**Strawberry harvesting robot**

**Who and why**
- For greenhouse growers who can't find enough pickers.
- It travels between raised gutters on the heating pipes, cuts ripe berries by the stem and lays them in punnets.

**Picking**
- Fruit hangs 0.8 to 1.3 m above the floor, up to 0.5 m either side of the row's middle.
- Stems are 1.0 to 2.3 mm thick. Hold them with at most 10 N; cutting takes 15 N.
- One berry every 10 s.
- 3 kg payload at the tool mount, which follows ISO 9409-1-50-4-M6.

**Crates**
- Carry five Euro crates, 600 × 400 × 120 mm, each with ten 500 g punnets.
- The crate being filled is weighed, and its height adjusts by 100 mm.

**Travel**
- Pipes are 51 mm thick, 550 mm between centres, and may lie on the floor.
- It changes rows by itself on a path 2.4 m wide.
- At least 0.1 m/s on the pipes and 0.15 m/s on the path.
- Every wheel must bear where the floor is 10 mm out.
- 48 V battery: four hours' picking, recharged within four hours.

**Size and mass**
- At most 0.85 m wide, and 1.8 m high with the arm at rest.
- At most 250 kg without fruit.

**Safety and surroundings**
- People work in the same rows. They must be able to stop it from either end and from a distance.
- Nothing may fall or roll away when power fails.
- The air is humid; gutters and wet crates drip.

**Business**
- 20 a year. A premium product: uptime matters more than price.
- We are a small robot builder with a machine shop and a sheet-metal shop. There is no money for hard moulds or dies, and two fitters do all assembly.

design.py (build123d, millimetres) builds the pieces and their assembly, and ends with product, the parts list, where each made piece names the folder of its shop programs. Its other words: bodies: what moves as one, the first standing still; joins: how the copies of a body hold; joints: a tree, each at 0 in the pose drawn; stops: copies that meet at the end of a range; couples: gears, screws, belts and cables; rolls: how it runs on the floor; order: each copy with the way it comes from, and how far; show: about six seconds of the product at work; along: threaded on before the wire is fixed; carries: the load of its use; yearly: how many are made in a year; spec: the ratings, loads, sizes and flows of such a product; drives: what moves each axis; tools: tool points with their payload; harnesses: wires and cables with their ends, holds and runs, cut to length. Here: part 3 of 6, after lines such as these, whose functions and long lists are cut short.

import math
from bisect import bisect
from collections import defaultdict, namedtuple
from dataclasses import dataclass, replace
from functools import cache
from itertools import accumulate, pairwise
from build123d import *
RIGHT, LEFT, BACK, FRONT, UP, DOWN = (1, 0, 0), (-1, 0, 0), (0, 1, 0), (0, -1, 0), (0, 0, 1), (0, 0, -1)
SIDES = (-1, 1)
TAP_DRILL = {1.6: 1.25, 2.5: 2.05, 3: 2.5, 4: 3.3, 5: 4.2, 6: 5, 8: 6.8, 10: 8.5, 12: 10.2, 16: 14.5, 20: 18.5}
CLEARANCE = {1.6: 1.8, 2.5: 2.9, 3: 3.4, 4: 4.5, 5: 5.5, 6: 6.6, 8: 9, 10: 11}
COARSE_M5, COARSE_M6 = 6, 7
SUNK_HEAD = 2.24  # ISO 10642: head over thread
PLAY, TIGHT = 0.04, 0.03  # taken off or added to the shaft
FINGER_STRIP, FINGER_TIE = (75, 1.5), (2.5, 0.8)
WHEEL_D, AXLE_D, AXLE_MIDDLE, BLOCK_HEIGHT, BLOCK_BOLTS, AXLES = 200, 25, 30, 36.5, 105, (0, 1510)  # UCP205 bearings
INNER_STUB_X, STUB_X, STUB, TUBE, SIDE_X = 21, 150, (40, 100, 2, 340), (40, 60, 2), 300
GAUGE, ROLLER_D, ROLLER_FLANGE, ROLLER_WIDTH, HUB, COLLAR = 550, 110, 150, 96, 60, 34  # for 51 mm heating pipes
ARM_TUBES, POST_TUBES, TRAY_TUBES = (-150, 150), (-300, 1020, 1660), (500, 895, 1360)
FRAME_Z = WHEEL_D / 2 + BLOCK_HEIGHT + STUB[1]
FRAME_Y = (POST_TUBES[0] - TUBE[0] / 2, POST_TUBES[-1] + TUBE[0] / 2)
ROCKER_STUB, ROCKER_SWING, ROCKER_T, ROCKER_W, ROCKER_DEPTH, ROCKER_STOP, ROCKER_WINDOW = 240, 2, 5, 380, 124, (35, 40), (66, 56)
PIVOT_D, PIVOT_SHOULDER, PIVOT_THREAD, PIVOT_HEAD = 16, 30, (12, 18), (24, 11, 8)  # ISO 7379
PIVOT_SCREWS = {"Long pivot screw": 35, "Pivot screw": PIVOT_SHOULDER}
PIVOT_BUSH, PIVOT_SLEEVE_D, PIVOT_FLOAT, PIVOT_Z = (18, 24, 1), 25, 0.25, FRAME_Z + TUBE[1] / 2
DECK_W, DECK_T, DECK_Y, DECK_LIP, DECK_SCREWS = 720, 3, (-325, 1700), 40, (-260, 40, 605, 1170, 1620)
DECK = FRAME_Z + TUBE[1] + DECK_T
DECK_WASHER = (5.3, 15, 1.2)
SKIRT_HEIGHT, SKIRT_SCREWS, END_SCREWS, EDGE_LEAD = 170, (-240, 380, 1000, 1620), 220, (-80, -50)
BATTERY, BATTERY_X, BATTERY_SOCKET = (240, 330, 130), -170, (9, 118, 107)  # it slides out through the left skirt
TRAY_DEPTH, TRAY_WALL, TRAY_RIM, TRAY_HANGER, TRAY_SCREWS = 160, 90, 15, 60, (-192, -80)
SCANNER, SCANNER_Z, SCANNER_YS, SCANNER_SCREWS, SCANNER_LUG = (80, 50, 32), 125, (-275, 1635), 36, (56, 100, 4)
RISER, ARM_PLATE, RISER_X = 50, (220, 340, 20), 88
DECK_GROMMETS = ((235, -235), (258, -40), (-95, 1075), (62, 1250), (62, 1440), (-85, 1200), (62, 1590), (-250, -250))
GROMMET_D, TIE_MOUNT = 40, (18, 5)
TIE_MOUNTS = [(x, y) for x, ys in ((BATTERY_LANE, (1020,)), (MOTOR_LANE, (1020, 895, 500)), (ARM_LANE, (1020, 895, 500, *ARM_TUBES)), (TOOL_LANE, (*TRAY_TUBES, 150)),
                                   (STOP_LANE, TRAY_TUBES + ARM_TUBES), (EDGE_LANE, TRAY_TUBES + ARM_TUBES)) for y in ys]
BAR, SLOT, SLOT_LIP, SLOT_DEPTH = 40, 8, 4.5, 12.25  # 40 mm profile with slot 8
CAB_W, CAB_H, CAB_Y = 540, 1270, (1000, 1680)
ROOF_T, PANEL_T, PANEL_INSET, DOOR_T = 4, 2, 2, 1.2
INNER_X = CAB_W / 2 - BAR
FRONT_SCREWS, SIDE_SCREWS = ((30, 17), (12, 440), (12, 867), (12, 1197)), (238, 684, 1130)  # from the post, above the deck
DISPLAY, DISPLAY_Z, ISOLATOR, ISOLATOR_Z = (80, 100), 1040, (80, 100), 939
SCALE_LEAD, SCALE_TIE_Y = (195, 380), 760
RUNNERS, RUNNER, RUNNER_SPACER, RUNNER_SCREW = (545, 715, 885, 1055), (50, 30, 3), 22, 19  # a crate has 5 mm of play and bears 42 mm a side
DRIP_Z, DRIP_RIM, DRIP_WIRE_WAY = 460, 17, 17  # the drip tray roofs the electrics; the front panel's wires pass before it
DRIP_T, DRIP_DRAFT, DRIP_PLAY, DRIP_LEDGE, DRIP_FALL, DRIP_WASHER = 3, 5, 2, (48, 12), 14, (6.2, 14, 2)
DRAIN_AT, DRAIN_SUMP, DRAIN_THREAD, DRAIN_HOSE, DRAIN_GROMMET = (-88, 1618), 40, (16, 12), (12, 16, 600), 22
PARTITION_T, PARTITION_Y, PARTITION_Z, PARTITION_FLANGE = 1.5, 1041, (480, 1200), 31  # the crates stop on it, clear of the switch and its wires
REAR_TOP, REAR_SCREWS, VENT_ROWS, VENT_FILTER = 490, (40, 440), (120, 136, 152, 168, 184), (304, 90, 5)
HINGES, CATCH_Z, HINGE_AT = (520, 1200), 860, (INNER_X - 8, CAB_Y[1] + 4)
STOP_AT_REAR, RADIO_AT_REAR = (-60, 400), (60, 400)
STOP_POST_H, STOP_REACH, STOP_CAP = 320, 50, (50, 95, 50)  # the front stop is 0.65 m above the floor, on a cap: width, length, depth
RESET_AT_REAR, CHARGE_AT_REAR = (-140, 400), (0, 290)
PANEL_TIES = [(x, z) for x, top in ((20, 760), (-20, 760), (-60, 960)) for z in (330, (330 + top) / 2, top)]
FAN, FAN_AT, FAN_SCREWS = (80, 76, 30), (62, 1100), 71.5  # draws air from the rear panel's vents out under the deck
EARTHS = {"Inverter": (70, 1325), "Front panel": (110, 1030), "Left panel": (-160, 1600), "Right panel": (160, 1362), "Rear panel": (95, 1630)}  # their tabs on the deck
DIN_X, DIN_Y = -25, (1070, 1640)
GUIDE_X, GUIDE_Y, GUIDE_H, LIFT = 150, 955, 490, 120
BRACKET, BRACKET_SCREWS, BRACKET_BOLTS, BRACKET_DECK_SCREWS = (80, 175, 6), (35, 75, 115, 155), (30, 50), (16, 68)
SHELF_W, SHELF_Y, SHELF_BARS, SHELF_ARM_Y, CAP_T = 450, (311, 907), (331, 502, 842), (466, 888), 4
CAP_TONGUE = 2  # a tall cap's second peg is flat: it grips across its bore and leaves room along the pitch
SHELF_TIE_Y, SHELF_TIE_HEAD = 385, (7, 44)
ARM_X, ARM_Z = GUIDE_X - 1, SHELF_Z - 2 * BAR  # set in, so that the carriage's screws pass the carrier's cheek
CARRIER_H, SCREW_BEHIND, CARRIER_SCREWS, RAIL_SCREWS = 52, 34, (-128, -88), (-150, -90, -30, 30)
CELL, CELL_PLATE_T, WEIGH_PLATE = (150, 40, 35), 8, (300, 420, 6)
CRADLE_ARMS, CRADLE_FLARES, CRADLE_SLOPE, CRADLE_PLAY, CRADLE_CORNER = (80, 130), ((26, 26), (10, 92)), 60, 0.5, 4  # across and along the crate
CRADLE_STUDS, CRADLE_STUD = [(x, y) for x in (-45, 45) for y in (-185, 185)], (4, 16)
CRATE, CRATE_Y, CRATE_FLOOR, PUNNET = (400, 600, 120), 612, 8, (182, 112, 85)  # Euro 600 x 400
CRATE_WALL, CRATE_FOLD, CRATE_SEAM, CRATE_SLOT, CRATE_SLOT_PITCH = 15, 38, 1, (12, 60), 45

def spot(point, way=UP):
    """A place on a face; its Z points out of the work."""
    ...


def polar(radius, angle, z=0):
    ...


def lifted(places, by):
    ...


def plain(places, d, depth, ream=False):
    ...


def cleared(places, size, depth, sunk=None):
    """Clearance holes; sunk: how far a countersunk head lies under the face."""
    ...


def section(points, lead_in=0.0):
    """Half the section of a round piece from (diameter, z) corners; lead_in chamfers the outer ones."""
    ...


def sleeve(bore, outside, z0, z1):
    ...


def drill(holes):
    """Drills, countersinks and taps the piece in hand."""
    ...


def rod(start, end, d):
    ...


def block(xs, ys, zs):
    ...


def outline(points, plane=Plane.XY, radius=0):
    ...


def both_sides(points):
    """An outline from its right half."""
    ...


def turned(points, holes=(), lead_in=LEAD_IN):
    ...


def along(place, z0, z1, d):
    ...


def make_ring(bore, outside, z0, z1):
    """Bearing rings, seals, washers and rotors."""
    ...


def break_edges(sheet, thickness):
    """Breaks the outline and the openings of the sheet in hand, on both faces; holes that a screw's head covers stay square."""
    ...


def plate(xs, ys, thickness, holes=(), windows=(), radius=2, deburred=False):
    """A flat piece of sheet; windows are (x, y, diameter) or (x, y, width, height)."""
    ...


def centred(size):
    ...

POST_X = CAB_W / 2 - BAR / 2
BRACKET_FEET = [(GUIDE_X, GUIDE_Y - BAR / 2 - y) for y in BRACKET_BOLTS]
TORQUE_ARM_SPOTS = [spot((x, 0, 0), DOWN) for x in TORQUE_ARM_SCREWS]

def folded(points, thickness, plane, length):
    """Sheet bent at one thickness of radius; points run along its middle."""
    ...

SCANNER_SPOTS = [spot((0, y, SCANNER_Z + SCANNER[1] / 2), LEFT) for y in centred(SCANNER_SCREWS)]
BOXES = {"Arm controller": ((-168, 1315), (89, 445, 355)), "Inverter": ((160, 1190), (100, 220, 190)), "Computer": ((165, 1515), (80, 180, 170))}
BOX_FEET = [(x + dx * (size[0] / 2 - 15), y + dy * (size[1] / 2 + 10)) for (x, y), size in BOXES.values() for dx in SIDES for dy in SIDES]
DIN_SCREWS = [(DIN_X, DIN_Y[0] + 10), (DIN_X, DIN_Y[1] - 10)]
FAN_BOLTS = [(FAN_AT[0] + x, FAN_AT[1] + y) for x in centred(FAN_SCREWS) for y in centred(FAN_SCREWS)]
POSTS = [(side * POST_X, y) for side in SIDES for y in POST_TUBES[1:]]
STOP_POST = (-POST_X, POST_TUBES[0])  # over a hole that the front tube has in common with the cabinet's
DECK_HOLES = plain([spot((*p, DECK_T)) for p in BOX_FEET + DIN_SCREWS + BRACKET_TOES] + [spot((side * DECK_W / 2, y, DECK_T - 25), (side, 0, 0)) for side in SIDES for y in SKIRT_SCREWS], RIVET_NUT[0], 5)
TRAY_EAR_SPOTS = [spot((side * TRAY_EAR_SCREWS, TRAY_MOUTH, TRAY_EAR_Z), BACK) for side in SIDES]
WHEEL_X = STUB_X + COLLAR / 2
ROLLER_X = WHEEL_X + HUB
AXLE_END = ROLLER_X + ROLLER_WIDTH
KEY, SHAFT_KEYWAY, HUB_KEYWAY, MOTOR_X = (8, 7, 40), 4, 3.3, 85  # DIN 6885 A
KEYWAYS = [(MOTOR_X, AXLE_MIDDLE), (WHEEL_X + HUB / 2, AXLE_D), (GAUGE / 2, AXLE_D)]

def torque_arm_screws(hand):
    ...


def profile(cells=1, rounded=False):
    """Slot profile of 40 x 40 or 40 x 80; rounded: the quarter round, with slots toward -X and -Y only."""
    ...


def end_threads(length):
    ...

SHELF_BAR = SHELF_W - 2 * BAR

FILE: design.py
PROFILES = {"Corner post": (1, True, CAB_H, end_threads(CAB_H)),
            "Stop post": (1, False, STOP_POST_H, end_threads(STOP_POST_H)),
            "Front top bar": (1, False, 2 * INNER_X - 1, []),
            "Side top bar": (1, False, CAB_Y[1] - CAB_Y[0] - 2 * BAR - 1, []),
            "Shelf guide": (1, False, GUIDE_H, []),
            "Shelf arm": (2, False, SHELF_ARM_Y[1] - SHELF_ARM_Y[0], []),
            "Shelf cross bar": (1, False, SHELF_BAR, end_threads(SHELF_BAR)),
            "Shelf side bar": (1, False, SHELF_Y[1] - SHELF_Y[0], cleared([spot((BAR / 2, 0, y - SHELF_Y[0]), RIGHT) for y in SHELF_BARS], 8, BAR + 1))}


@cache
def make_profile(name):
    cells, rounded, length, holes = PROFILES[name]
    with BuildPart() as bar:
        extrude(profile(cells, rounded), length, dir=UP)
        drill(holes)
    return bar.part


CAB_MIDDLE = sum(CAB_Y) / 2
ROOF_SCREWS = [(side * 150, y) for side in SIDES for y in POST_TUBES[1:]] + [(side * POST_X, CAB_MIDDLE + y * 220) for side in SIDES for y in SIDES]
ROOF_HOLES = cleared([spot((*p, ROOF_T)) for p in ROOF_SCREWS], 4, ROOF_T + 1, 0)

PANEL_Z = (1, CAB_H - BAR - 1)


@cache
def make_roof():
    return plate(centred(CAB_W), CAB_Y, ROOF_T, ROOF_HOLES, [(*p, CLEARANCE[8]) for p in POSTS], BAR, deburred=True)


@cache
def make_front_panel():
    return plate(centred(2 * INNER_X - 3), PANEL_Z, PANEL_T, windows=[(side * (INNER_X - x), z, 7) for side in SIDES for x, z in FRONT_SCREWS]
                 + [(0, z, w - 8, h - 8) for (w, h), z in ((DISPLAY, DISPLAY_Z), (ISOLATOR, ISOLATOR_Z))] + [(*SCALE_LEAD, 10)], deburred=True)


SIDE_SPAN = CAB_Y[1] - CAB_Y[0] - 2 * BAR


@cache
def make_side_panel():
    return plate(centred(SIDE_SPAN - 3), PANEL_Z, PANEL_T, windows=[(side * (SIDE_SPAN / 2 - 12), z, 7) for side in SIDES for z in SIDE_SCREWS], deburred=True)


REAR_SPOTS = [(side * (INNER_X - 12), z) for side in SIDES for z in REAR_SCREWS]
REAR_FITTINGS = {"Stop button": STOP_AT_REAR, "Stop receiver": RADIO_AT_REAR, "Reset button": RESET_AT_REAR, "Charging socket": CHARGE_AT_REAR}


@cache
def make_rear_panel():
    vents = [(x * 60, z, 44, 6) for x in range(-2, 3) for z in VENT_ROWS]
    return plate(centred(2 * INNER_X - 3), (PANEL_Z[0], REAR_TOP), PANEL_T, windows=[(*p, 7) for p in REAR_SPOTS] + [(*p, 22.5) for p in REAR_FITTINGS.values()] + vents,
                 deburred=True)


@cache
def make_vent_filter():
    return plate(centred(VENT_FILTER[0]), centred(VENT_FILTER[1]), VENT_FILTER[2])


DRIP_X = CAB_W / 2 - PANEL_INSET - PANEL_T - DRIP_PLAY
DRIP_Y = (CAB_Y[0] + PANEL_INSET + PANEL_T + DRIP_WIRE_WAY - CAB_MIDDLE, CAB_Y[1] - PANEL_INSET - PANEL_T - DRIP_PLAY - CAB_MIDDLE)
DRIP_NOTCH = (INNER_X - 2 * DRIP_PLAY, SIDE_SPAN / 2 - 2 * DRIP_PLAY)  # round the posts
DRIP_SCREWS = [(side * POST_X, end * (SIDE_SPAN / 2 - 20)) for side in SIDES for end in SIDES]
DRAIN = Pos(DRAIN_AT[0], DRAIN_AT[1] - CAB_MIDDLE, DRIP_T - DRIP_FALL)
DRIP_HOLES = plain([spot((*p, DRIP_T)) for p in DRIP_SCREWS], 8, DRIP_T + 1) + plain([DRAIN], DRAIN_THREAD[0] + 0.5, DRIP_T + 1)


@cache
def drip_form(inset, top):
    """The pan's outside or, set in by its wall, its inside: a closed rim, a ledge, and a floor that falls from all sides to the sump."""
    draft = math.radians(DRIP_DRAFT)
    less = (DRIP_RIM - inset) * math.tan(draft) + inset / math.cos(draft)
    (x, y), side, front, rear = (size - less for size in DRIP_NOTCH), DRIP_X - less, DRIP_Y[0] + less, DRIP_Y[1] - less
    with BuildPart() as form:
        with BuildSketch(Plane.XY.offset(inset)) as plan:
            add(outline(both_sides([(x, front), (x, -y), (side, -y), (side, y), (x, y), (x, rear)])))
            corners = plan.vertices().group_by(lambda v: math.dist((abs(v.X), abs(v.Y)), (x, y)) < 1)
            fillet(corners[0], 9 - inset)
            fillet(plan.vertices().filter_by(lambda v: math.dist((abs(v.X), abs(v.Y)), (x, y)) < 1), 7 + inset)
        extrude(amount=top - inset, taper=-DRIP_DRAFT)
        fillet(form.faces().sort_by(Axis.Z)[0].edges(), 2 * DRIP_T - inset)
        brink = outline(both_sides([(DRIP_X - DRIP_LEDGE[0], DRIP_Y[0] + DRIP_LEDGE[1]), (DRIP_X - DRIP_LEDGE[0], DRIP_Y[1] - DRIP_LEDGE[1])]), Plane.XY.offset(inset), 15)
        loft([brink, DRAIN * outline(both_sides([(DRAIN_SUMP / 2, k) for k in centred(DRAIN_SUMP)]), Plane.XY.offset(inset - DRIP_T), 15)], ruled=True)
    return form.part


@cache
def make_drip_tray():
    with BuildPart() as tray:
        add(drip_form(0, DRIP_RIM))
        add(drip_form(DRIP_T, DRIP_RIM + 1), mode=Mode.SUBTRACT)
        drill(DRIP_HOLES)
    return tray.part


@cache
def make_drain_outlet():
    (d, length), tail = DRAIN_THREAD, DRAIN_HOSE[0] + 0.4
    return turned([(9, -2), (14, 0.8), (d + 6, 0.8), (d + 8, 0), (d, 0), (d, -length), (tail, -length), (tail, -length - 17), (tail - 1.4, -length - 20), (9, -length - 20)], lead_in=0)


HANDLE_X = 45 - INNER_X
DOOR_SCREWS = [(HINGE_AT[0] - x, z) for z in HINGES for x in (24, 38)] + [(HANDLE_X, CATCH_Z + side * 50) for side in SIDES]


@cache
def make_door():
    return plate((1.5 - INNER_X, HINGE_AT[0] - 8), (REAR_TOP + 3, PANEL_Z[1]), DOOR_T, windows=[(*p, CLEARANCE[5]) for p in DOOR_SCREWS], deburred=True)


RUNNER_SPAN = POST_TUBES[2] - POST_TUBES[1]
RUNNER_LENGTH = RUNNER_SPAN + 24
RUNNER_HOLES = cleared([spot((0, RUNNER_SCREW, side * RUNNER_SPAN / 2), LEFT) for side in SIDES], 6, 4)
RUNNER_SPACER_SECTION = sleeve(CLEARANCE[6], 19, 0, RUNNER_SPACER)


@cache
def make_runner_spacer():
    return turned(RUNNER_SPACER_SECTION)


@cache
def make_crate_runner():
    w, h, t = RUNNER
    with BuildPart() as runner:
        extrude(outline([(0, 0), (w, 0), (w, t), (t, t), (t, h), (0, h)]), RUNNER_LENGTH / 2, both=True)
        drill(RUNNER_HOLES)
    return runner.part


PARTITION_X, PARTITION_SCREWS = INNER_X - RUNNER_SPACER - RUNNER[2], PARTITION_Y - POST_TUBES[1]
PARTITION_SLOTS = [(INNER_X - RUNNER_SPACER - RUNNER[0] - 2, z - 1, z + RUNNER[2] + 1) for z in RUNNERS]  # the runners pass through: from x outward, from z to z


@cache
def make_partition():
    x = PARTITION_X - PARTITION_T / 2
    with BuildPart() as partition:
        add(folded([(-x, PARTITION_FLANGE), (-x, PARTITION_T / 2), (x, PARTITION_T / 2), (x, PARTITION_FLANGE)], PARTITION_T, Plane.XZ.offset(-PARTITION_Z[1]), PARTITION_Z[1] - PARTITION_Z[0]))
        add([block((side * start, side * INNER_X), heights, (0, PARTITION_FLANGE)) for side in SIDES for start, *heights in PARTITION_SLOTS], mode=Mode.SUBTRACT)
        break_edges(partition, PARTITION_T)
        drill(plain([spot((side * PARTITION_X, z + RUNNER_SCREW, PARTITION_SCREWS), (side, 0, 0)) for side in SIDES for z in RUNNERS], COARSE_M6, PARTITION_T))
    return partition.part


def hammer_foot(length):
    """Fills a slot that runs along X under z = 0."""
    extrude(outline(both_sides([(3.9, 1), (3.9, -SLOT_LIP), (7, -SLOT_LIP), (7, -8)]), Plane.YZ), length / 2, both=True)


PANEL_FACE = BAR / 2 - PANEL_INSET - PANEL_T
BLOCK_SET_SCREW = Pos(7.5, 0, -SLOT_DEPTH)
HINGE_SET_SCREW = spot((8 + SLOT_DEPTH, -24, 0), LEFT)


@cache
def make_panel_block(reach):
    with BuildPart() as mount:
        add(block(centred(24), (-7, PANEL_FACE), (0, reach + 10)))
        hammer_foot(24)
        add(along(BLOCK_SET_SCREW, 0, 60, 5), mode=Mode.SUBTRACT)
        if reach:
            add(rod((0, PANEL_FACE, reach), (0, 2, reach), 6), mode=Mode.SUBTRACT)
    return mount.part


@cache
def make_slot_nut(size):
    with BuildPart() as nut:
        extrude(outline(both_sides([(3.8, -2), (3.8, -SLOT_LIP), (7, -SLOT_LIP), (7, -7.5), (5, -11)]), Plane.YZ), 10, both=True)
        Cylinder(size / 2, 30, mode=Mode.SUBTRACT)
    return nut.part


@cache
def make_slot_cover(length):
    """Its barbed legs snap behind the lips of a slot that runs along X under z = 0."""
    leg, lip = SLOT / 2 - 0.02, -SLOT_LIP - 0.02
    with BuildPart() as cover:
        extrude(outline(both_sides([(leg - 0.3, 0), (leg, -0.3), (leg, lip), (leg + 0.35, lip), (leg - 0.2, lip - 1.2), (leg - 0.8, lip - 1.2), (leg - 0.8, -0.8)]), Plane.YZ), length / 2, both=True)
    return cover.part


@cache
def make_hinge_base():
    """About its pin; the post's face is at x = 8."""
    with BuildPart() as base:
        add(block((-6, 8), (-30, 6), centred(44)))
        add(block((-6, 6), (-6.5, 6), centred(24.2)), mode=Mode.SUBTRACT)
        add([block((-2, 8), (7, 13), centred(44)), block((6, 8), (0, 13), centred(44)), rod((0, 0, -20), (0, 0, 20), 5)])
        add([block((8, 8 + SLOT_LIP), (-27.9, -20.1), centred(44)), block((8 + SLOT_LIP, 16), (-31, -17), centred(44))])
        add(along(HINGE_SET_SCREW, 0, 40, 5), mode=Mode.SUBTRACT)
    return base.part


@cache
def make_hinge_leaf():
    with BuildPart() as leaf:
        Cylinder(5.5, 24)
        add(block((-46, 0), (-6, -2), centred(24)))
        add(block((-46, -16), (-6.8, 2), centred(24)))
        add([rod((0, 0, -20), (0, 0, 20), 5.1), *(rod((-x, -7, 0), (-x, 2, 0), 5) for x in (24, 38))], mode=Mode.SUBTRACT)
    return leaf.part


@cache
def make_door_handle():
    with BuildPart() as handle:
        extrude(outline([(-57, 0), (-43, 0), (-43, 26), (43, 26), (43, 0), (57, 0), (57, 30), (51, 36), (-51, 36), (-57, 30)], Plane.YZ), 7, both=True)
        add([rod((0, side * 50, 0), (0, side * 50, 9), 5) for side in SIDES], mode=Mode.SUBTRACT)
    return handle.part


def panel_case(size, depth):
    """A bezel on z = 0 and a case behind it, with two catches under the panel."""
    bezel = extrude(outline(both_sides([(size[0] / 2, y) for y in centred(size[1])])), 5)
    chamfer(bezel.edges().group_by(Axis.Z)[-1], 3)
    extrude(outline(both_sides([(size[0] / 2 - 4.2, y) for y in centred(size[1] - 8.4)]), radius=1), -depth)
    extrude(outline(both_sides([(size[0] / 2 - 3.5, -PANEL_T), (size[0] / 2 - 4.3, -PANEL_T - 5)]), Plane.XZ), 6, both=True)


@cache
def make_battery_monitor():
    with BuildPart() as monitor:
        panel_case(DISPLAY, 24)
        add(block(centred(60), centred(76), (2, 5)), mode=Mode.SUBTRACT)
    return monitor.part


@cache
def make_monitor_screen():
    with BuildPart() as screen:
        add(block(centred(60), centred(76), (2, 3.5)))
    return screen.part


@cache
def make_isolator():
    with BuildPart() as isolator:
        panel_case(ISOLATOR, 30)
        add(make_isolator_rocker(), mode=Mode.SUBTRACT)
    return isolator.part


@cache
def make_isolator_rocker():
    with BuildPart() as rocker:
        extrude(outline([(-22, 5), (26, 5), (26, 12), (-22, 7)], Plane.YZ), 25, both=True)
        add(rod((-24, 2, 1.5), (24, 2, 1.5), 10))
    return rocker.part


@cache
def make_stop_button():
    return turned([(0, 32), (30, 31), (40, 26), (40, 20), (20, 16), (20, 9), (30, 9), (30, 0), (22, 0), (22, -42), (0, -42)], lead_in=0)


@cache
def make_stop_receiver():
    return turned([(0, 32), (70, 32), (80, 27), (80, 0), (22, 0), (22, -20), (0, -20)], lead_in=0)


@cache
def make_reset_button():
    return turned([(0, 11), (23, 11), (23, 12), (28, 12), (30, 9), (30, 0), (22, 0), (22, -42), (0, -42)], lead_in=0)


@cache
def make_charging_socket():
    return turned([(0, 18), (26, 18), (28, 16), (28, 3), (32, 3), (32, 0), (22, 0), (22, -20), (0, -20)], lead_in=0)  # with its cap on


@cache
def make_grommet(d, bore, t, nose=1.5, brim=6):
    return turned([(bore, -nose), (d - 0.4, -nose), (d + 1, 0), (d, 0), (d, t), (d + brim, t), (d + brim, t + 2), (bore, t + 2)], lead_in=0)


@cache
def make_tie_mount():
    size, height = TIE_MOUNT
    with BuildPart() as mount:
        add([block(centred(size), centred(size), (0, -1.5)), block(centred(5), centred(9), (0, -height))])
        add(block(centred(6), centred(5.5), (-1.5, 1.2 - height)), mode=Mode.SUBTRACT)
    return mount.part


@cache
def make_box(name):
    w, length, h = BOXES[name][1]
    with BuildPart() as box:
        extrude(outline(both_sides([(w / 2, y) for y in centred(length)]), radius=3), h)
        add(block(centred(w - 8), centred(length + 38), (0, 3)))
        add([block((side * (w / 2 - 2), side * w), centred(length - 40), (z, z + 6)) for side in SIDES for z in range(40, 130, 20)], mode=Mode.SUBTRACT)
        drill(cleared([spot((x * (w / 2 - 15), y * (length / 2 + 10), 3)) for x in SIDES for y in SIDES], 5, 3))
    return box.part


@cache
def make_fan():
    size, throat, height = FAN
    with BuildPart() as fan:
        with BuildSketch():
            RectangleRounded(size, size, 4)
            for ring in range(3):
                Circle(throat / 2 - 7 * ring, mode=Mode.SUBTRACT)
                Circle(throat / 2 - 7 * ring - 5.5)
            Rectangle(size, 2)
            with GridLocations(FAN_SCREWS, FAN_SCREWS, 2, 2):
                Circle(CLEARANCE[4] / 2, mode=Mode.SUBTRACT)
        extrude(amount=height)
    return fan.part


EARTH_TAB = (6.3, 0.8, 10)  # DIN 46244 blade


@cache
def make_earth_tab():
    with BuildPart() as tab:
        Cylinder(4, 2, align=(Align.CENTER, Align.CENTER, Align.MIN))
        Box(*EARTH_TAB, align=(Align.CENTER, Align.CENTER, Align.MIN))
    return tab.part


@cache
def make_din_rail():  # EN 60715, 35 x 7.5
    with BuildPart() as rail:
        extrude(outline(both_sides([(13.5, 0), (13.5, 6.5), (17.5, 6.5), (17.5, 7.5), (12.5, 7.5), (12.5, 1)]), Plane.XZ.offset(-DIN_Y[1])), DIN_Y[1] - DIN_Y[0])
        drill(cleared([spot((0, y, 1)) for _, y in DIN_SCREWS], 5, 2))
    return rail.part


DIN_UNITS = {"Breaker": (1110, 36, 78), "Battery terminals": (1165, 60, 55), "Contactor": (1242, 90, 90), "Drive terminals": (1315, 50, 55), "Lift driver": (1372, 50, 110),
             "Converter": (1420, 40, 120), "Control terminals": (1480, 60, 55), "Safety relay": (1568, 112, 115)}  # place on the rail, width, height


@cache
def make_din_unit(name):
    _, width, height = DIN_UNITS[name]
    with BuildPart() as unit:
        extrude(outline(both_sides([(17.6, 7.5), (17.6, 6.4), (17, 6.4), (17.6, 4), (42, 4), (42, height - 4), (38, height)]), Plane.XZ), width / 2, both=True)
    return unit.part


# ---------------------------------------------------------------- shelf
def angle_bracket(foot, height, width, wall, size, up, out, toes=()):
    """Cast, with two ribs: the back stands on y = 0 and the foot reaches toward -Y."""
    with BuildPart() as bracket:
        extrude(outline([(0, 0), (-foot, 0), (-foot, wall + 2), (-wall - 2, height), (0, height)], Plane.YZ), width / 2, both=True)
        add(block(centred(width - 8), (-foot, -wall), (wall, height)), mode=Mode.SUBTRACT)
        drill(cleared([spot((0, -wall, z), FRONT) for z in up] + [spot((0, -y, wall)) for y in out], size, wall))
        drill(cleared([spot((0, -y, wall)) for y in toes], 5, wall))
    return bracket.part


@cache
def make_guide_bracket():
    return angle_bracket(*BRACKET[:2], BAR, BRACKET[2], 8, BRACKET_SCREWS, BRACKET_BOLTS, BRACKET_DECK_SCREWS)


@cache
def make_corner_bracket():
    return angle_bracket(36, 36, 28, 6, 6, [20], [20])


@cache
def make_end_cap(cells):
    with BuildPart() as cap:
        with BuildSketch():
            RectangleRounded(BAR, BAR * cells, 4)
        extrude(amount=-CAP_T)
        with BuildSketch():
            with GridLocations(0, BAR, 1, cells):
                Circle(TAP_DRILL[8] / 2 + 0.02)
            if cells > 1:
                with Locations((0, BAR / 2)), GridLocations(0, CAP_TONGUE + SLOT, 1, 2):
                    Rectangle(SLOT, SLOT, mode=Mode.SUBTRACT)
        extrude(amount=10)
    return cap.part


# The carrier wraps the guide, whose middle is its origin: arm and carriage in front, the nut behind
CHEEK, CARRIER_BACK = ARM_X - GUIDE_X - BAR / 2, -45
CARRIER = [(CARRIER_BACK, -140), (CHEEK, -140), (CHEEK, -75), (-29, -75), (-29, -61), (22, -61), (22, -50), (-29, -50), (-29, 23), (12, 23), (12, 45), (CARRIER_BACK, 45)]
CARRIAGE_SPOTS = [spot((x * 16, -61, z * 18), FRONT) for x in SIDES for z in SIDES]
CARRIER_SPOTS = [spot((CARRIER_BACK, y, z * BAR / 2), LEFT) for y in CARRIER_SCREWS for z in SIDES]
CARRIER_HOLES = cleared(CARRIAGE_SPOTS, 5, 12) + cleared(CARRIER_SPOTS, 6, 25) + plain([spot((0, SCREW_BEHIND, CARRIER_H / 2))], 16, CARRIER_H + 2, ream=True)
CARRIAGE_LENGTH, RAIL_FACE, RAIL_SEAT = 77.5, -37.5, -29  # HGH20CA on HGR20


def carrier_outline():
    with BuildSketch() as shape:
        Polygon(*CARRIER, align=None)
        fillet(shape.vertices().filter_by_position(Axis.X, -30, -28), 6.5)
    return shape.face()


@cache
def make_shelf_carrier():
    with BuildPart() as carrier:
        extrude(carrier_outline(), CARRIER_H / 2, both=True)
        drill(CARRIER_HOLES)
    return carrier.part


@cache
def make_guide_rail():
    low, high = -LIFT - CARRIAGE_LENGTH / 2, CARRIAGE_LENGTH / 2
    with BuildPart() as rail:
        add(block(centred(20), (RAIL_FACE, -BAR / 2), (low, high)))
        add([block(centred(28), (RAIL_FACE, -BAR / 2), (z, z + 10)) for z in (low - 10, high)])
        add([block((side * 8.5, side * 11), (-33, -30), (low, high)) for side in SIDES], mode=Mode.SUBTRACT)
        add([rod((0, RAIL_FACE, z), (0, y, z), d) for z in RAIL_SCREWS for y, d in ((RAIL_SEAT, 9.5), (-BAR / 2, 6))], mode=Mode.SUBTRACT)
    return rail.part


@cache
def make_carriage():
    with BuildPart() as carriage:
        add(block(centred(44), (-50, -24.6), centred(CARRIAGE_LENGTH)))
        add(block(centred(20.1), (RAIL_FACE - 0.05, -BAR / 2), centred(CARRIAGE_LENGTH)), mode=Mode.SUBTRACT)
        add([block((side * 8.55, side * 11), (-32.95, -30.05), centred(CARRIAGE_LENGTH)) for side in SIDES])
        add([along(p, -17, 0, 5) for p in CARRIAGE_SPOTS], mode=Mode.SUBTRACT)
    return carriage.part


LIFT_PLATE_T = 5
LIFT_Y = GUIDE_Y + SCREW_BEHIND
LIFT_MOTOR_SCREWS = [(x * 23.57, y * 23.57) for x in SIDES for y in SIDES]  # NEMA 23
LIFT_PLATE_HOLES = cleared([spot((*p, LIFT_PLATE_T)) for p in LIFT_MOTOR_SCREWS], 4, 6, 0.2)


@cache
def make_lift_plate():
    return plate(centred(64), (-120, 34), LIFT_PLATE_T, LIFT_PLATE_HOLES, [(0, 0, 38.5)] + [(0, y - LIFT_Y, CLEARANCE[8]) for _, y in BRACKET_FEET], 5)


@cache
def make_lift_motor():
    with BuildPart() as motor:
        extrude(outline(both_sides([(28.5, -28.5), (28.5, 28.5)]), radius=4), -76)
        add([rod((0, 0, 0), (0, 0, 1.6), 38.1), rod((0, 0, -70), (0, 0, -112), 54), rod((0, 0, -112), (0, 0, -140), 40)])  # pilot, brake, encoder
        add([rod((0, 0, 2), (0, 0, -60), 10.1), *(rod((*p, 0), (*p, -9), 4) for p in LIFT_MOTOR_SCREWS)], mode=Mode.SUBTRACT)
    return motor.part


@cache
def make_lift_screw():
    return make_ring(0, 10, -59.9, ARM_Z + 35 - FRAME_Z)


@cache
def make_lift_nut():
    return turned([(10.1, -4), (21, -4), (21, 0), (16 + TIGHT, 0), (16 + TIGHT, 22), (10.1, 22)], lead_in=0)


CELL_FIXED = [(-60, side * 10) for side in SIDES]
CELL_LIVE = [(x, side * 12) for side in SIDES for x in (50, 68)]
WEIGH_PLATE_HOLES = cleared([spot((*p, WEIGH_PLATE[2])) for p in CELL_LIVE], 6, WEIGH_PLATE[2] + 1, 0.1)


@cache
def make_cell_plate():
    return plate(centred(2 * ARM_X + BAR), centred(70), CELL_PLATE_T, windows=[(*p, CLEARANCE[6]) for p in CELL_FIXED + [(side * ARM_X, 0) for side in SIDES]], radius=4,
                 deburred=True)


@cache
def make_weigh_plate():
    return plate(centred(WEIGH_PLATE[0]), centred(WEIGH_PLATE[1]), WEIGH_PLATE[2], WEIGH_PLATE_HOLES, [(*p, 5) for p in CRADLE_STUDS], 10, deburred=True)


@cache
def make_crate_cradle():
    """A cross with four flared ends, down which the crate slides to its place; the tall one keeps it off the lift's rails."""
    t, slope = PANEL_T / 2, polar(1, CRADLE_SLOPE)
    setback = 3 * t * math.tan(math.radians(CRADLE_SLOPE / 2))
    with BuildPart() as cradle:
        for size, width, flares, plane in zip(CRATE, CRADLE_ARMS, CRADLE_FLARES, (Plane.XZ, Plane.YZ)):
            corner = size / 2 + CRADLE_PLAY + setback
            low, high = ((side * (corner + (setback + flare) * slope.X), t + (setback + flare) * slope.Y) for side, flare in zip(SIDES, flares))
            add(folded([low, (-corner, t), (corner, t), high], PANEL_T, plane.offset(-width / 2), width))
        fillet(cradle.edges().filter_by(lambda e: e.length < 1.1 * PANEL_T and e.center().Z > 3 * PANEL_T), CRADLE_CORNER)
        break_edges(cradle, PANEL_T)
        drill(plain([spot((*p, PANEL_T)) for p in CRADLE_STUDS], CRADLE_STUD[0], PANEL_T))
    return cradle.part


@cache
def make_load_cell():
    length, width, height = CELL
    with BuildPart() as cell:
        with BuildSketch(Plane.XZ):
            Polygon((-length / 2, 0), (-42, 0), (-42, 2), (length / 2, 2), (length / 2, height), (42, height), (42, height - 2), (-length / 2, height - 2), align=None)
            with Locations((0, height / 2)):
                SlotOverall(56, 22, mode=Mode.SUBTRACT)
        extrude(amount=width / 2, both=True)
        add([*(rod((*p, 0), (*p, 12), 6) for p in CELL_FIXED), *(rod((*p, height), (*p, height - 12), 6) for p in CELL_LIVE)], mode=Mode.SUBTRACT)
    return cell.part


@cache
def make_crate():
    w, length, h = CRATE
    with BuildPart() as crate:
        extrude(outline(both_sides([(w / 2, y) for y in centred(length)]), radius=4), h)
        add(block(centred(w - 2 * CRATE_WALL), centred(length - 2 * CRATE_WALL), (CRATE_FLOOR, h)), mode=Mode.SUBTRACT)
        with BuildSketch(Plane.XY.offset(CRATE_FOLD)):  # the seam on which the long walls fold
            Rectangle(w, length)
            RectangleRounded(w - 4 * CRATE_SEAM, length - 4 * CRATE_SEAM, 2, mode=Mode.SUBTRACT)
            Rectangle(w - 2 * CRATE_WALL, length, mode=Mode.SUBTRACT)
        with BuildSketch(Plane.XY.offset(CRATE_FLOOR - 3 * CRATE_SEAM)):  # and that of the end walls
            Rectangle(w - 2 * CRATE_WALL, length)
            Rectangle(w, length - 4 * CRATE_SEAM, mode=Mode.SUBTRACT)
        extrude(amount=CRATE_SEAM, mode=Mode.SUBTRACT)
        with BuildSketch(Plane.XY.offset(CRATE_FLOOR - 3 * CRATE_SEAM)), GridLocations(w - 2 * CRATE_WALL, length, 2, 2):  # where they meet
            Rectangle(CRATE_SEAM, 4 * CRATE_SEAM)
        extrude(amount=h, mode=Mode.SUBTRACT)
        for side in SIDES:
            with BuildSketch(Plane.XZ.offset(side * length / 2)):  # ribs and finger latches of the end walls
                for z, height in ((16, 16), (46, 36), (79, 22), (105, 22)):
                    with Locations(*[(k * x, z) for k in SIDES for x in (142, 163, 185)]):
                        Rectangle(18, height)
                    with Locations((0, z)):
                        Rectangle(258, height)
                with Locations((-37, 105), (37, 105)):
                    Ellipse(16, 12, mode=Mode.SUBTRACT)
                    Circle(8)
                with Locations((-90, 105), (90, 105)):
                    Rectangle(80, 7, mode=Mode.SUBTRACT)
                    for angle in (55, -55):
                        Rectangle(32, 2.5, rotation=angle, mode=Mode.SUBTRACT)
                with Locations(*[(k * 181, z) for k in SIDES for z in (68, 110)]):  # the corners' catches
                    Rectangle(11, 11, mode=Mode.SUBTRACT)
                    Rectangle(6, 6)
                add([outline([(k * 175, 7), (k * 195, 7), (k * 195, 36), (k * 181, 36)]) for k in SIDES], mode=Mode.SUBTRACT)
                add([outline([(k * 38, 7), (k * 47, 7), (k * 47, 52), (k * 42, 52)]) for k in SIDES], mode=Mode.SUBTRACT)
            extrude(amount=11, both=True, mode=Mode.SUBTRACT)
        with BuildSketch(Plane.XZ):  # hand holes and vents
            add([outline(both_sides([(68, 69), (78, 89)])), *(outline([(k * 78, 69), (k * 127, 69), (k * 127, 89), (k * 88, 89)]) for k in SIDES)])
            with Locations(*[(k * x, 47) for k in SIDES for x in (24, 60, 84, 96, 108)]):
                Rectangle(5, 24)
            with Locations(*[(k * x, z) for k in SIDES for x in (142, 163) for z in (44, 79)]):
                Rectangle(6, 9)
        extrude(amount=length, both=True, mode=Mode.SUBTRACT)
        with BuildSketch(Plane.YZ), Locations((0, 58)), GridLocations(CRATE_SLOT_PITCH, 0, 12, 1):
            Rectangle(*CRATE_SLOT)
        extrude(amount=w, both=True, mode=Mode.SUBTRACT)
    return crate.part


@cache
def make_shelf_tie():
    """Round a side bar, with its loop and head standing beside the crate."""
    width, t = FINGER_TIE
    with BuildPart() as tie:
        with BuildSketch():
            loop = outline([(0, BAR / 2), (-BAR / 2, BAR / 2), (-BAR / 2, -BAR / 2), (BAR / 2, -BAR / 2), (BAR / 2, BAR / 2), SHELF_TIE_HEAD])
            offset(loop, t)
            with Locations(SHELF_TIE_HEAD):
                Rectangle(5, 5)
            add(loop, mode=Mode.SUBTRACT)
        extrude(amount=width / 2, both=True)
    return tie.part


@cache
def make_punnet():
    w, length, h = PUNNET
    rim = lambda less, z: outline(both_sides([(w / 2 - less, y) for y in centred(length - 2 * less)]), Plane.XY.offset(z), 14)
    with BuildPart() as punnet:
        loft([rim(16, 0), rim(5, h)])
        extrude(rim(0, h), -2)
        loft([rim(16.6, 0.6), rim(5.6, h)], mode=Mode.SUBTRACT)
    return punnet.part


# ---------------------------------------------------------------- screws and nuts
HEADS = {"Cap": ("ISO4762", {1.6: (3, 1.6, 1.5), 2.5: (4.5, 2.5, 2), 3: (5.5, 3, 2.5), 4: (7, 4, 3), 5: (8.5, 5, 4), 6: (10, 6, 5), 8: (13, 8, 6), 10: (16, 10, 8)}),
         "Gear": ("ISO4762", {3: (5.5, 3, 2.5), 4: (7, 4, 3)}),  # class 12.9
         "Button": ("ISO7380", {3: (5.7, 1.65, 2), 5: (9.5, 2.75, 3), 6: (10.5, 3.3, 4), 8: (14, 4.4, 5)}),
         "Countersunk": ("ISO10642", {d: (SUNK_HEAD * d, 0, key) for d, key in ((3, 2), (4, 2.5), (5, 3), (6, 4))}),
         "Panel": ("stainless flat head socket screw, head 18 mm,", {6: (18, 2, 4)}),
         "Knob": ("stainless socket screw, head 18 x 8 mm,", {6: (18, 8, 4)}),
         "Thumb": ("stainless knurled thumb screw, head 18 mm,", {5: (18, 8, 0)}),
         "Pan": ("TAPPING", {2.2: (4.2, 1.8, 1.3)})}  # diameter and height of the head, key
PANEL_HEADS = ("Panel", "Knob", "Thumb")


@cache
def make_screw(kind, d, length):
    head, height, key = HEADS[kind][1][d]
    crown = [(head, height / 5), (0.85 * head, height / 2), (head / 2, height)] if kind == "Button" else [(head, height)]
    with BuildPart() as screw:
        revolve(section([(0, -length), (d, -length), (d, 0 if height else (d - head) / 2), (head, 0), *crown, (0, height)]), Axis.Z)
        if key:
            with BuildSketch(Plane.XY.offset(height)):
                RegularPolygon(key / 2, 6, major_radius=False)
            extrude(amount=-0.4 * d, mode=Mode.SUBTRACT)
    return screw.part


@cache
def make_nut(d, flats, height):
    with BuildPart() as nut:
        with BuildSketch():
            RegularPolygon(flats / 2, 6, major_radius=False)
            Circle(d / 2, mode=Mode.SUBTRACT)
        extrude(amount=height)
    return nut.part


# ---------------------------------------------------------------- where every copy goes, and in which order
PLACES, BODIES, JOINS, SCREWS = defaultdict(list), defaultdict(list, chassis=[]), [], {}
JOINTS, DRIVES, COUPLES, STOPS = [], [], [], []
HERE = Location()


def point(place, local=(0, 0, 0)):
    return [round(v, 4) for v in (place * Pos(local)).position]


def heading(place, local=UP):
    return [round(v, 7) for v in ((place * Pos(local)).position - place.position).normalized()]


def place_of(copy):
    piece, number = copy.rsplit("-", 1)
    return PLACES[piece][int(number) - 1]


def join(copies, to, how):
    JOINS.extend([copy, to, how] for copy in ([copies] if isinstance(copies, str) else copies))


class Bench:
    """A sub-assembly: places and ways are given in its frame."""

    def __init__(self, frame=HERE, body="chassis"):
        self.frame, self.body, self.steps = frame, body, []

    def lay(self, piece, place=HERE, body=None):
        PLACES[piece].append(self.frame * place)
        BODIES[body or self.body].append(copy := f"{piece}-{len(PLACES[piece])}")
        return copy

    def step(self, copies, way=None, travel=0, **words):
        self.steps.append({"put": copies, **({"from": heading(self.frame, way), "travel": travel} if way else {}), **words})
        return copies

    def put(self, piece, place=HERE, way=None, travel=0, body=None, **words):
        return self.step([self.lay(piece, place, body)], way, travel, **words)[0]

    def put_all(self, piece, places, way, travel, body=None):
        return self.step([self.lay(piece, p, body) for p in places], way, travel)

    def along_axes(self, piece, places, travel, body=None):
        """Each copy comes in along its own Z."""
        ways = defaultdict(list)
        for p in places:
            ways[tuple(heading(p))].append(p)
        return [copy for way, some in ways.items() for copy in self.put_all(piece, some, way, travel, body)]

    def screw(self, kind, d, length, places, body=None):
        SCREWS[name := f"{kind} screw {'M' * (kind != 'Pan')}{d}x{length}"] = (kind, d, length)
        return self.along_axes(name, places, length + 25, body)

    def fit(self, name, group, way, travel):
        self.steps.append({"group": name, "steps": group.steps})
        self.step(["@" + name], way, travel)


def lying(origin, x, z):
    return Location(Plane(origin, x, z))


def hinge(name, on, moves, place, **words):
    JOINTS.append({"name": name, "type": "hinge", "on": on, "moves": moves, "at": point(place), "axis": heading(place), **words})


def slide(name, on, moves, place, travel, between, at_far_end=None):
    JOINTS.append({"name": name, "type": "slide", "on": on, "moves": moves, "at": point(place), "axis": heading(place), "range": travel})
    STOPS.extend({"joint": name, "at": end, "between": pair} for end, pair in zip(travel, (between, at_far_end or between)))


ROBOT, CROSS_TUBES, PANEL_MOUNTS, WHEELS, GEARMOTORS, EARTH_TABS = Bench(), {}, {}, {}, {}, defaultdict(list)
SCALE_MOUNT = lying((ARM_X + BAR / 2, SCALE_TIE_Y, ARM_Z), UP, LEFT) * Rot(0, 0, 40)
RISING_MOUNT = lying((SIDE_X - TUBE[0] / 2, DECK_GROMMETS[1][1], FRAME_Z + TUBE[1] / 2), BACK, RIGHT) * Rot(0, 0, 45)
STOP_MOUNT = lying((STOP_POST[0], STOP_POST[1] + BAR / 2, DECK + 130), RIGHT, FRONT)
PIVOTS = [lying((0, AXLES[0] + end * ROCKER_STUB / 2, PIVOT_Z), (-end, 0, 0), (0, end, 0)) for end in SIDES]
PIVOT_SETBACKS = [(shoulder - PIVOT_SHOULDER) / 2 for shoulder in PIVOT_SCREWS.values()]
SCANNERS = [Pos(side * SIDE_X, y) * Rot(0, 0, 90 - 90 * side) for side, y in zip(SIDES, SCANNER_YS)]
SCANNER_MOUNTS = ([Pos(-SIDE_X, y, FRAME_Z) for y in (1360, 1100, 850, 545, 200, -150)], [Pos(SIDE_X, 1570, FRAME_Z) * Rot(0, 0, 90)])  # under the side tubes


def earth_tab(bench, name, place, sheet):
    EARTH_TABS[name] += bench.along_axes("Earth tab", [place], 20)
    join(EARTH_TABS[name][-1], sheet, "weld")  # stud-welded before coating

def build_wheel(end, side, y):
    name, hand = f"{'front' if end < 0 else 'rear'} {'left' if side < 0 else 'right'} wheel", end * side
    handed = "Right-hand" if hand > 0 else "Left-hand"
    axle, carrier = Bench(lying((0, y, WHEEL_D / 2), UP, (side, 0, 0)), name), "rocker" if end < 0 else "chassis"
    shaft = axle.put("Axle")
    join(axle.put("Key", Pos(AXLE_MIDDLE / 2 - SHAFT_KEYWAY, 0, MOTOR_X), RIGHT, 20), shaft, "press")
    motor = axle.step([axle.lay(f"{handed} gearmotor", body=carrier), axle.lay("Gearmotor shaft")], DOWN, 140)
    for x, way in ((INNER_STUB_X, DOWN), (STUB_X, UP)):
        axle.step([axle.lay("Bearing block", Pos(0, 0, x), carrier), axle.lay("Bearing collar", Pos(0, 0, x - COLLAR / 2))], way, 230)
    for piece, x, (key, _) in zip((f"{handed} floor wheel", "Rail roller"), (WHEEL_X, ROLLER_X), KEYWAYS[1:]):
        join(axle.put("Key", Pos(AXLE_D / 2 - SHAFT_KEYWAY, 0, key), RIGHT, 110), shaft, "press")
        WHEELS.setdefault(name, axle.put(piece, Pos(0, 0, x), UP, 190))
    axle.put("Axle washer", Pos(0, 0, AXLE_END), UP, 20)
    axle.screw("Cap", 8, 16, [Pos(0, 0, AXLE_END + 3)])
    ROBOT.fit(name, axle, DOWN, 150)
    bolts = [(side * x, y + k) for x in (INNER_STUB_X, STUB_X) for k in centred(BLOCK_BOLTS)]
    ROBOT.screw("Cap", 10, 130, [spot((*p, FRAME_Z - STUB[1] - 15), DOWN) for p in bolts], carrier)
    ROBOT.put_all("Lock nut M10", [Pos(*p, FRAME_Z) for p in bolts], UP, 80, carrier)
    ROBOT.screw("Cap", 5, 16, [axle.frame * p for p in torque_arm_screws(hand)], carrier)
    hinge(name, carrier, name, spot((side * STUB_X, y, WHEEL_D / 2), LEFT))
    DRIVES.append({"joint": name, "by": motor, "rated": 20, "peak": 45, "speed": 120, "brake": True})
    GEARMOTORS[end, side] = motor[0]


def put_stubs(bench, piece, end, way):
    """Four stubs with their sleeves; gives the places of each one's rivet nuts."""
    stubs = {}
    for x in (-INNER_STUB_X, INNER_STUB_X, -STUB_X, STUB_X):
        stub = bench.put(piece, Pos(x, AXLES[end > 0], FRAME_Z - STUB[1]) * Rot(0, 0, 90 * end), way, 40)
        join(bench.put_all("Stub sleeve", [place_of(stub) * Pos(k, 0) for k in centred(BLOCK_BOLTS)], DOWN, 110), stub, "weld")  # in a chamfer, dressed flush
        stubs[stub] = [place_of(stub) * p for p in TORQUE_ARM_SPOTS if abs(x) == STUB_X]
    return stubs


def build_rocker():
    rocker = Bench(body="rocker")
    cheeks = [rocker.put("Rocker cheek", PIVOTS[0])]
    stubs = put_stubs(rocker, "Rocker stub", -1, BACK)
    cheeks.append(rocker.put("Rocker cheek", PIVOTS[1], BACK, 40))
    for cheek, place in zip(cheeks, PIVOTS):
        join(stubs, cheek, "weld")  # in a jig, with a bar through both bores
        join(rocker.along_axes("Pivot bush", [place], 20), cheek, "press")
    for stub, places in stubs.items():
        join(rocker.along_axes("Rivet nut", places, 20), stub, "crimp")
    ROBOT.fit("rocker", rocker, DOWN, 180)
    for screw, place, setback in zip(PIVOT_SCREWS, PIVOTS, PIVOT_SETBACKS):
        ROBOT.along_axes(screw, [place * spot((0, 0, -PIVOT_FLOAT - setback), DOWN)], 60)
    hinge("rocker", "chassis", "rocker", PIVOTS[1], range=[-ROCKER_SWING, ROCKER_SWING], holds_by="load")
    STOPS.extend({"joint": "rocker", "at": side * ROCKER_SWING, "between": [cheeks[1], CROSS_TUBES[ARM_TUBES[1]]]} for side in SIDES)


def build_trolley():
    sides = [ROBOT.put("Side tube", Pos(-SIDE_X, 0, FRAME_Z) * Rot(0, 0, 90))]
    for name, ys in (("Arm tube", ARM_TUBES), ("Post tube", POST_TUBES), ("Tray tube", TRAY_TUBES)):
        CROSS_TUBES.update({y: ROBOT.put(name, Pos(0, y, FRAME_Z) * Rot(0, 0, 180 * (y == POST_TUBES[0])), RIGHT, 40) for y in ys})
    sides.append(ROBOT.put("Side tube", Pos(SIDE_X, 0, FRAME_Z) * Rot(0, 0, 90), RIGHT, 40))
    for side in sides:
        join(CROSS_TUBES.values(), side, "weld")  # MAG fillets
    rivet_nuts = put_stubs(ROBOT, "Axle stub", 1, DOWN)
    for stub in rivet_nuts:
        join([CROSS_TUBES[AXLES[1] + k] for k in ARM_TUBES], stub, "weld")
    for y, pivot, setback, tube, scanner in zip(ARM_TUBES, PIVOTS, PIVOT_SETBACKS, sides, SCANNERS):
        join(ROBOT.along_axes("Pivot sleeve", lifted([pivot], setback), 60), CROSS_TUBES[y], "weld")
        join(ROBOT.put("Scanner lug", scanner * lying((-SCANNER_LUG[2], 0, FRAME_Z), BACK, RIGHT), DOWN, 40), tube, "weld")
    for y, points in ((TRAY_TUBES[1], BRACKET_FEET), *((y, [(RISER_X, y)]) for y in ARM_TUBES), *((y, [(POST_X, y)]) for y in POST_TUBES[1:])):
        join(ROBOT.put_all("Frame sleeve", [Pos(side * p[0], p[1], FRAME_Z) for side in SIDES for p in points], DOWN, 70), CROSS_TUBES[y], "weld")
    join(ROBOT.put("Frame sleeve", Pos(*STOP_POST, FRAME_Z), DOWN, 70), CROSS_TUBES[POST_TUBES[0]], "weld")
    rivet_nuts |= {tube: [spot((side * SIDE_X, y, FRAME_Z + TUBE[1])) for y in DECK_SCREWS] for tube, side in zip(sides, SIDES)}
    for side, y, end, face in zip(SIDES, TRAY_TUBES, POST_TUBES[::2], FRAME_Y):
        rivet_nuts[CROSS_TUBES[y]] = [spot((x, y, FRAME_Z), DOWN) for x in TRAY_SCREWS]
        rivet_nuts[CROSS_TUBES[end]] = [spot((k * END_SCREWS, face, FRAME_Z + TUBE[1] / 2), (0, side, 0)) for k in SIDES]
    for tube, places in rivet_nuts.items():
        join(ROBOT.along_axes("Rivet nut", places, 20), tube, "crimp")
    for mount, (_, y) in zip(ROBOT.put_all("Tie mount", [Pos(*p, FRAME_Z) for p in TIE_MOUNTS], DOWN, 150), TIE_MOUNTS):
        join(mount, CROSS_TUBES[y], "glue")
    join(ROBOT.put("Tie mount", RISING_MOUNT, LEFT, 40), sides[1], "glue")
    for tube, scanner, mounts in zip(sides, SCANNERS, SCANNER_MOUNTS):
        join(ROBOT.put_all("Tie mount", mounts, DOWN, 40), tube, "glue")
        ROBOT.put("Safety scanner", scanner, heading(scanner, RIGHT), 40)
        ROBOT.screw("Cap", 5, 10, lifted([scanner * p for p in SCANNER_SPOTS], SCANNER_LUG[2]))
    build_rocker()
    for end, y in zip(SIDES, AXLES):
        for side in SIDES:
            build_wheel(end, side, y)
    middle = (TRAY_TUBES[0] + TRAY_TUBES[1]) / 2
    tray = Bench(Pos(BATTERY_X, middle, FRAME_Z - TRAY_DEPTH) * Rot(0, 0, 90))
    channel = tray.put("Battery tray")
    join(tray.along_axes("Rivet nut", TRAY_EAR_SPOTS, 20), channel, "crimp")
    ROBOT.fit("battery tray", tray, DOWN, 250)
    ROBOT.screw("Button", 5, 12, [spot((x, y, FRAME_Z - PANEL_T), DOWN) for x in TRAY_SCREWS for y in TRAY_TUBES[:2]])
    ROBOT.put("Battery", Pos(BATTERY_X, middle, FRAME_Z - TRAY_DEPTH + PANEL_T), LEFT, 320)
    ROBOT.screw("Thumb", 5, 12, lifted([tray.frame * p for p in TRAY_EAR_SPOTS], PANEL_T))
    sheet = Bench(Pos(0, 0, DECK - DECK_T))
    deck = sheet.put("Deck")
    for name, at in EARTHS.items():
        earth_tab(sheet, name, Pos(*at, DECK_T), deck)
    join(sheet.along_axes("Rivet nut", [h.place for h in DECK_HOLES], 20), deck, "crimp")
    sheet.put("Fan", Pos(*FAN_AT, DECK_T), UP, 40)
    sheet.screw("Cap", 4, 40, [Pos(*p, DECK_T + FAN[2]) for p in FAN_BOLTS])
    sheet.along_axes("Lock nut M4", [spot((*p, 0), DOWN) for p in FAN_BOLTS], 20)
    ROBOT.fit("deck", sheet, UP, 60)
    ROBOT.put_all("Deck washer", screws := [Pos(side * SIDE_X, y, DECK) for side in SIDES for y in DECK_SCREWS], UP, 20)
    ROBOT.screw("Cap", 5, 12, lifted(screws, DECK_WASHER[2]))
    join(ROBOT.put_all("Deck grommet", [Pos(*p, DECK - DECK_T) for p in DECK_GROMMETS], UP, 20), deck, "snap")
    join(ROBOT.put("Drain grommet", Pos(*DRAIN_AT, DECK - DECK_T), UP, 20), deck, "snap")
    post = ROBOT.put("Stop post", Pos(*STOP_POST, DECK), UP, 40)
    ROBOT.screw("Cap", 8, 80, [spot((*STOP_POST, FRAME_Z), DOWN)])
    join(ROBOT.put("Tie mount", STOP_MOUNT, BACK, 40), post, "glue")
    cap = Bench(Pos(*STOP_POST, DECK + STOP_POST_H))
    cap.put("Stop cap")
    cap.put("Stop button", Pos(0, STOP_REACH, PANEL_T), UP, 60)
    cap.put("Stop button nut", spot((0, STOP_REACH, 0), DOWN), DOWN, 60)
    ROBOT.fit("front stop", cap, UP, 60)
    ROBOT.screw("Button", 8, 20, [spot((*STOP_POST, DECK + STOP_POST_H + PANEL_T))])


def on_post(side, y, z, x_dir):
    """On a post's slot that looks across the cabinet."""
    return lying((side * INNER_X, y, DECK + z), (0, 0, x_dir), (-side, 0, 0))


def build_cabinet():
    for name, (at, size) in BOXES.items():
        ROBOT.put(name, Pos(*at, DECK), UP, 380)
    ROBOT.screw("Button", 5, 12, [spot((*p, DECK + 3)) for p in BOX_FEET])
    rail = ROBOT.put("DIN rail", Pos(DIN_X, 0, DECK), UP, 380)
    ROBOT.screw("Button", 5, 12, [spot((*p, DECK + 1)) for p in DIN_SCREWS])
    join(ROBOT.step([ROBOT.lay(name, Pos(DIN_X, y, DECK)) for name, (y, *_) in DIN_UNITS.items()], UP, 380), rail, "snap")
    front, rear = POST_TUBES[1:]
    for (x, y), turn in zip(POSTS, (180, 90, 270, 0)):
        side, end, post = round(x / POST_X), 1 if y == rear else -1, Bench()
        bar = post.put("Corner post", Pos(x, y, DECK) * Rot(0, 0, turn))
        blocks = [post.lay("Panel block", lying((x, y - end * BAR / 2, DECK + z), (0, 0, -side * end), (0, -end, 0))) for z in SIDE_SCREWS]
        ledge = lying((x, y - end * BAR / 2, DECK + DRIP_Z), (-end, 0, 0), DOWN)
        loose = [post.lay("Slot nut M6", p) for p in (ledge * lying((0, 0, 20), UP, FRONT), *(on_post(side, y, z + RUNNER_SCREW, 1) for z in RUNNERS))]
        if y == rear:
            blocks += [post.lay("Panel block", on_post(side, y, z, side)) for z in REAR_SCREWS]
        if y == front:
            blocks += [post.lay("Panel block" if reach == 12 else "Long panel block", on_post(side, y, z, -side)) for reach, z in FRONT_SCREWS]
        elif side < 0:
            blocks.append(post.lay("Door catch", on_post(side, y, CATCH_Z, side)))
        else:
            blocks += [post.lay("Hinge base", Pos(*HINGE_AT, DECK + z)) for z in HINGES]
            loose += [post.lay("Hinge leaf", Pos(*HINGE_AT, DECK + z), "door") for z in HINGES]
        post.step(blocks + loose, UP, CAB_H + 20)
        post.along_axes("Set screw", [place_of(b) * (HINGE_SET_SCREW if "Hinge" in b else BLOCK_SET_SCREW) for b in blocks], 70)
        post.put("Corner bracket", ledge, (0, -end, 0), 40)
        post.screw("Button", 6, 16, [ledge * spot((0, -6, 20), FRONT)])
        ROBOT.fit(f"post {bar[-1]}", post, (side, 0, 0), 120)
        ROBOT.screw("Cap", 8, 80, [spot((x, y, FRAME_Z), DOWN)])
        if (side, y) == (-1, rear):
            tray = Bench(Pos(0, CAB_MIDDLE, DECK + DRIP_Z))
            tray.put("Drip tray")
            outlet = tray.put("Drain outlet", DRAIN, UP, 50)
            tray.put("Drain nut", DRAIN * spot((0, 0, -DRIP_T), DOWN), DOWN, 50)
            ROBOT.fit("drip tray", tray, RIGHT, 560)
    ROBOT.put_all("Sealing washer", screws := [tray.frame * Pos(*p, DRIP_T) for p in DRIP_SCREWS], UP, 20)
    ROBOT.screw("Button", 6, 20, lifted(screws, DRIP_WASHER[2]))
    ROBOT.along_axes("Lock nut M6", [tray.frame * spot((*p, -6), DOWN) for p in DRIP_SCREWS], 60)
    join(ROBOT.put("Drain hose", tray.frame * DRAIN * Pos(0, 0, -DRAIN_THREAD[1]), DOWN, DRAIN_HOSE[2]), outlet, "press")
    runners = []
    for side in SIDES:
        ROBOT.along_axes("Runner spacer", [on_post(side, y, z + RUNNER_SCREW, 1) for y in (front, rear) for z in RUNNERS], 30)
        places = [lying((side * (INNER_X - RUNNER_SPACER), CAB_MIDDLE, DECK + z), (-side, 0, 0), (0, side, 0)) for z in RUNNERS]
        runners.append(ROBOT.put_all("Crate runner", places, (-side, 0, 0), 60))
        ROBOT.screw("Button", 6, 35, lifted([on_post(side, rear, z + RUNNER_SCREW, 1) for z in RUNNERS], RUNNER_SPACER + RUNNER[2]))
    ROBOT.put("Partition", lying((0, PARTITION_Y, DECK), RIGHT, FRONT), FRONT, 80)
    ROBOT.screw("Button", 6, 35, lifted([on_post(side, front, z + RUNNER_SCREW, 1) for side in SIDES for z in RUNNERS], RUNNER_SPACER + RUNNER[2] + PARTITION_T))
    face = lying((0, CAB_Y[0] + PANEL_INSET, DECK), RIGHT, FRONT)
    panel = Bench(face)
    sheet = panel.put("Front panel", Pos(0, 0, -PANEL_T))
    earth_tab(panel, "Front panel", spot((170, 110, -PANEL_T), DOWN), sheet)
    for case, insert, z in (("Battery monitor", "Monitor screen", DISPLAY_Z), ("Isolator", "Isolator rocker", ISOLATOR_Z)):
        join(panel.step([panel.lay(case, Pos(0, z)), panel.lay(insert, Pos(0, z))], UP, 50)[0], sheet, "snap")
    join(panel.put("Panel grommet", Pos(*SCALE_LEAD, -PANEL_T), UP, 20), sheet, "snap")
    PANEL_MOUNTS.update(zip(PANEL_TIES, panel.put_all("Tie mount", [Pos(*p, -PANEL_T) for p in PANEL_TIES], DOWN, 50)))
    join(PANEL_MOUNTS.values(), sheet, "glue")
    ROBOT.fit("front panel", panel, FRONT, 80)
    ROBOT.screw("Panel", 6, 12, [face * Pos(side * (INNER_X - x), z) for side in SIDES for x, z in FRONT_SCREWS])
    for z, pair in zip(RUNNERS, zip(*runners)):
        crate = ROBOT.put("Crate", Pos(0, CAB_MIDDLE + 2, DECK + z + RUNNER[2]), BACK, 700)
        JOINS.extend([crate, runner, "rests"] for runner in pair)
    door = Bench(lying((0, CAB_Y[1] - PANEL_INSET - PANEL_T, DECK), RIGHT, FRONT), "door")
    leaf = door.put("Door", Pos(0, 0, -DOOR_T))
    door.put("Door handle", Pos(HANDLE_X, CATCH_Z, -DOOR_T) * Rot(180, 0, 0), DOWN, 40)
    door.screw("Button", 5, 8, [Pos(*p) for p in DOOR_SCREWS[4:]])
    ROBOT.fit("door", door, UP, CAB_H)
    ROBOT.screw("Button", 5, 8, [door.frame * Pos(*p) for p in DOOR_SCREWS[:4]], "door")
    hinge("door", "chassis", "door", spot((*HINGE_AT, DECK + HINGES[0]), DOWN), range=[0, 90], holds_by="hand")  # shut, it is held by the catch's magnet
    STOPS.extend([{"joint": "door", "at": 0, "between": [leaf, "Door catch-1"]}, {"joint": "door", "at": 90, "between": ["Hinge leaf-1", "Hinge base-1"]}])
    panel = Bench(face := lying((0, CAB_Y[1] - PANEL_INSET, DECK), LEFT, BACK))
    earth_tab(panel, "Rear panel", spot((-170, 110, -PANEL_T), DOWN), sheet := panel.put("Rear panel", Pos(0, 0, -PANEL_T)))
    join(panel.put("Vent filter", Pos(0, VENT_ROWS[2], -PANEL_T - VENT_FILTER[2]), DOWN, 20), sheet, "glue")
    for piece, at in REAR_FITTINGS.items():
        panel.put(piece, Pos(*at), UP, 60)
        panel.put("Stop button nut", spot((*at, -PANEL_T), DOWN), DOWN, 60)
    ROBOT.fit("rear panel", panel, BACK, 80)
    ROBOT.screw("Panel", 6, 12, [face * Pos(*p) for p in REAR_SPOTS])
    for side, name in zip(SIDES, ("Left panel", "Right panel")):
        face = lying((side * (CAB_W / 2 - PANEL_INSET), CAB_MIDDLE, DECK), (0, side, 0), (side, 0, 0))
        panel = Bench(face)
        earth_tab(panel, name, spot((side * (EARTHS[name][1] - CAB_MIDDLE), 110, -PANEL_T), DOWN), panel.put("Side panel", Pos(0, 0, -PANEL_T)))
        ROBOT.fit(name.lower(), panel, (side, 0, 0.25), 80)
        ROBOT.screw("Knob", 6, 12, [face * Pos(k * (SIDE_SPAN / 2 - 12), z) for k in SIDES for z in SIDE_SCREWS])
    top, roof = DECK + CAB_H, Bench()
    roof.put("Roof", Pos(0, 0, top))
    for name, way, middles in (("Front top bar", RIGHT, [(0, front), (0, rear)]), ("Side top bar", BACK, [(side * POST_X, CAB_MIDDLE) for side in SIDES])):
        for k, middle in enumerate(middles):
            bar, screws = Bench(), [p for p in ROOF_SCREWS if p[0] == middle[0] or p[1] == middle[1]]
            bar.put(name, lying((*middle, top - BAR / 2), UP, way) * Pos(0, 0, -PROFILES[name][2] / 2))
            bar.put_all("Slot nut M4", [lying((*p, top), way, UP) for p in screws], way, 600)
            if middle[1] == front:
                join(bar.put("Top slot cover", lying((0, CAB_Y[0], top - BAR / 2), RIGHT, FRONT), FRONT, 20), f"{name}-1", "snap")
            roof.fit(f"{name.lower()} {k + 1}", bar, DOWN, 60)
            roof.screw("Countersunk", 4, 12, [spot((*p, top + ROOF_T)) for p in screws])
    ROBOT.fit("roof", roof, UP, 80)
    ROBOT.screw("Button", 8, 20, [spot((*p, top + ROOF_T)) for p in POSTS])
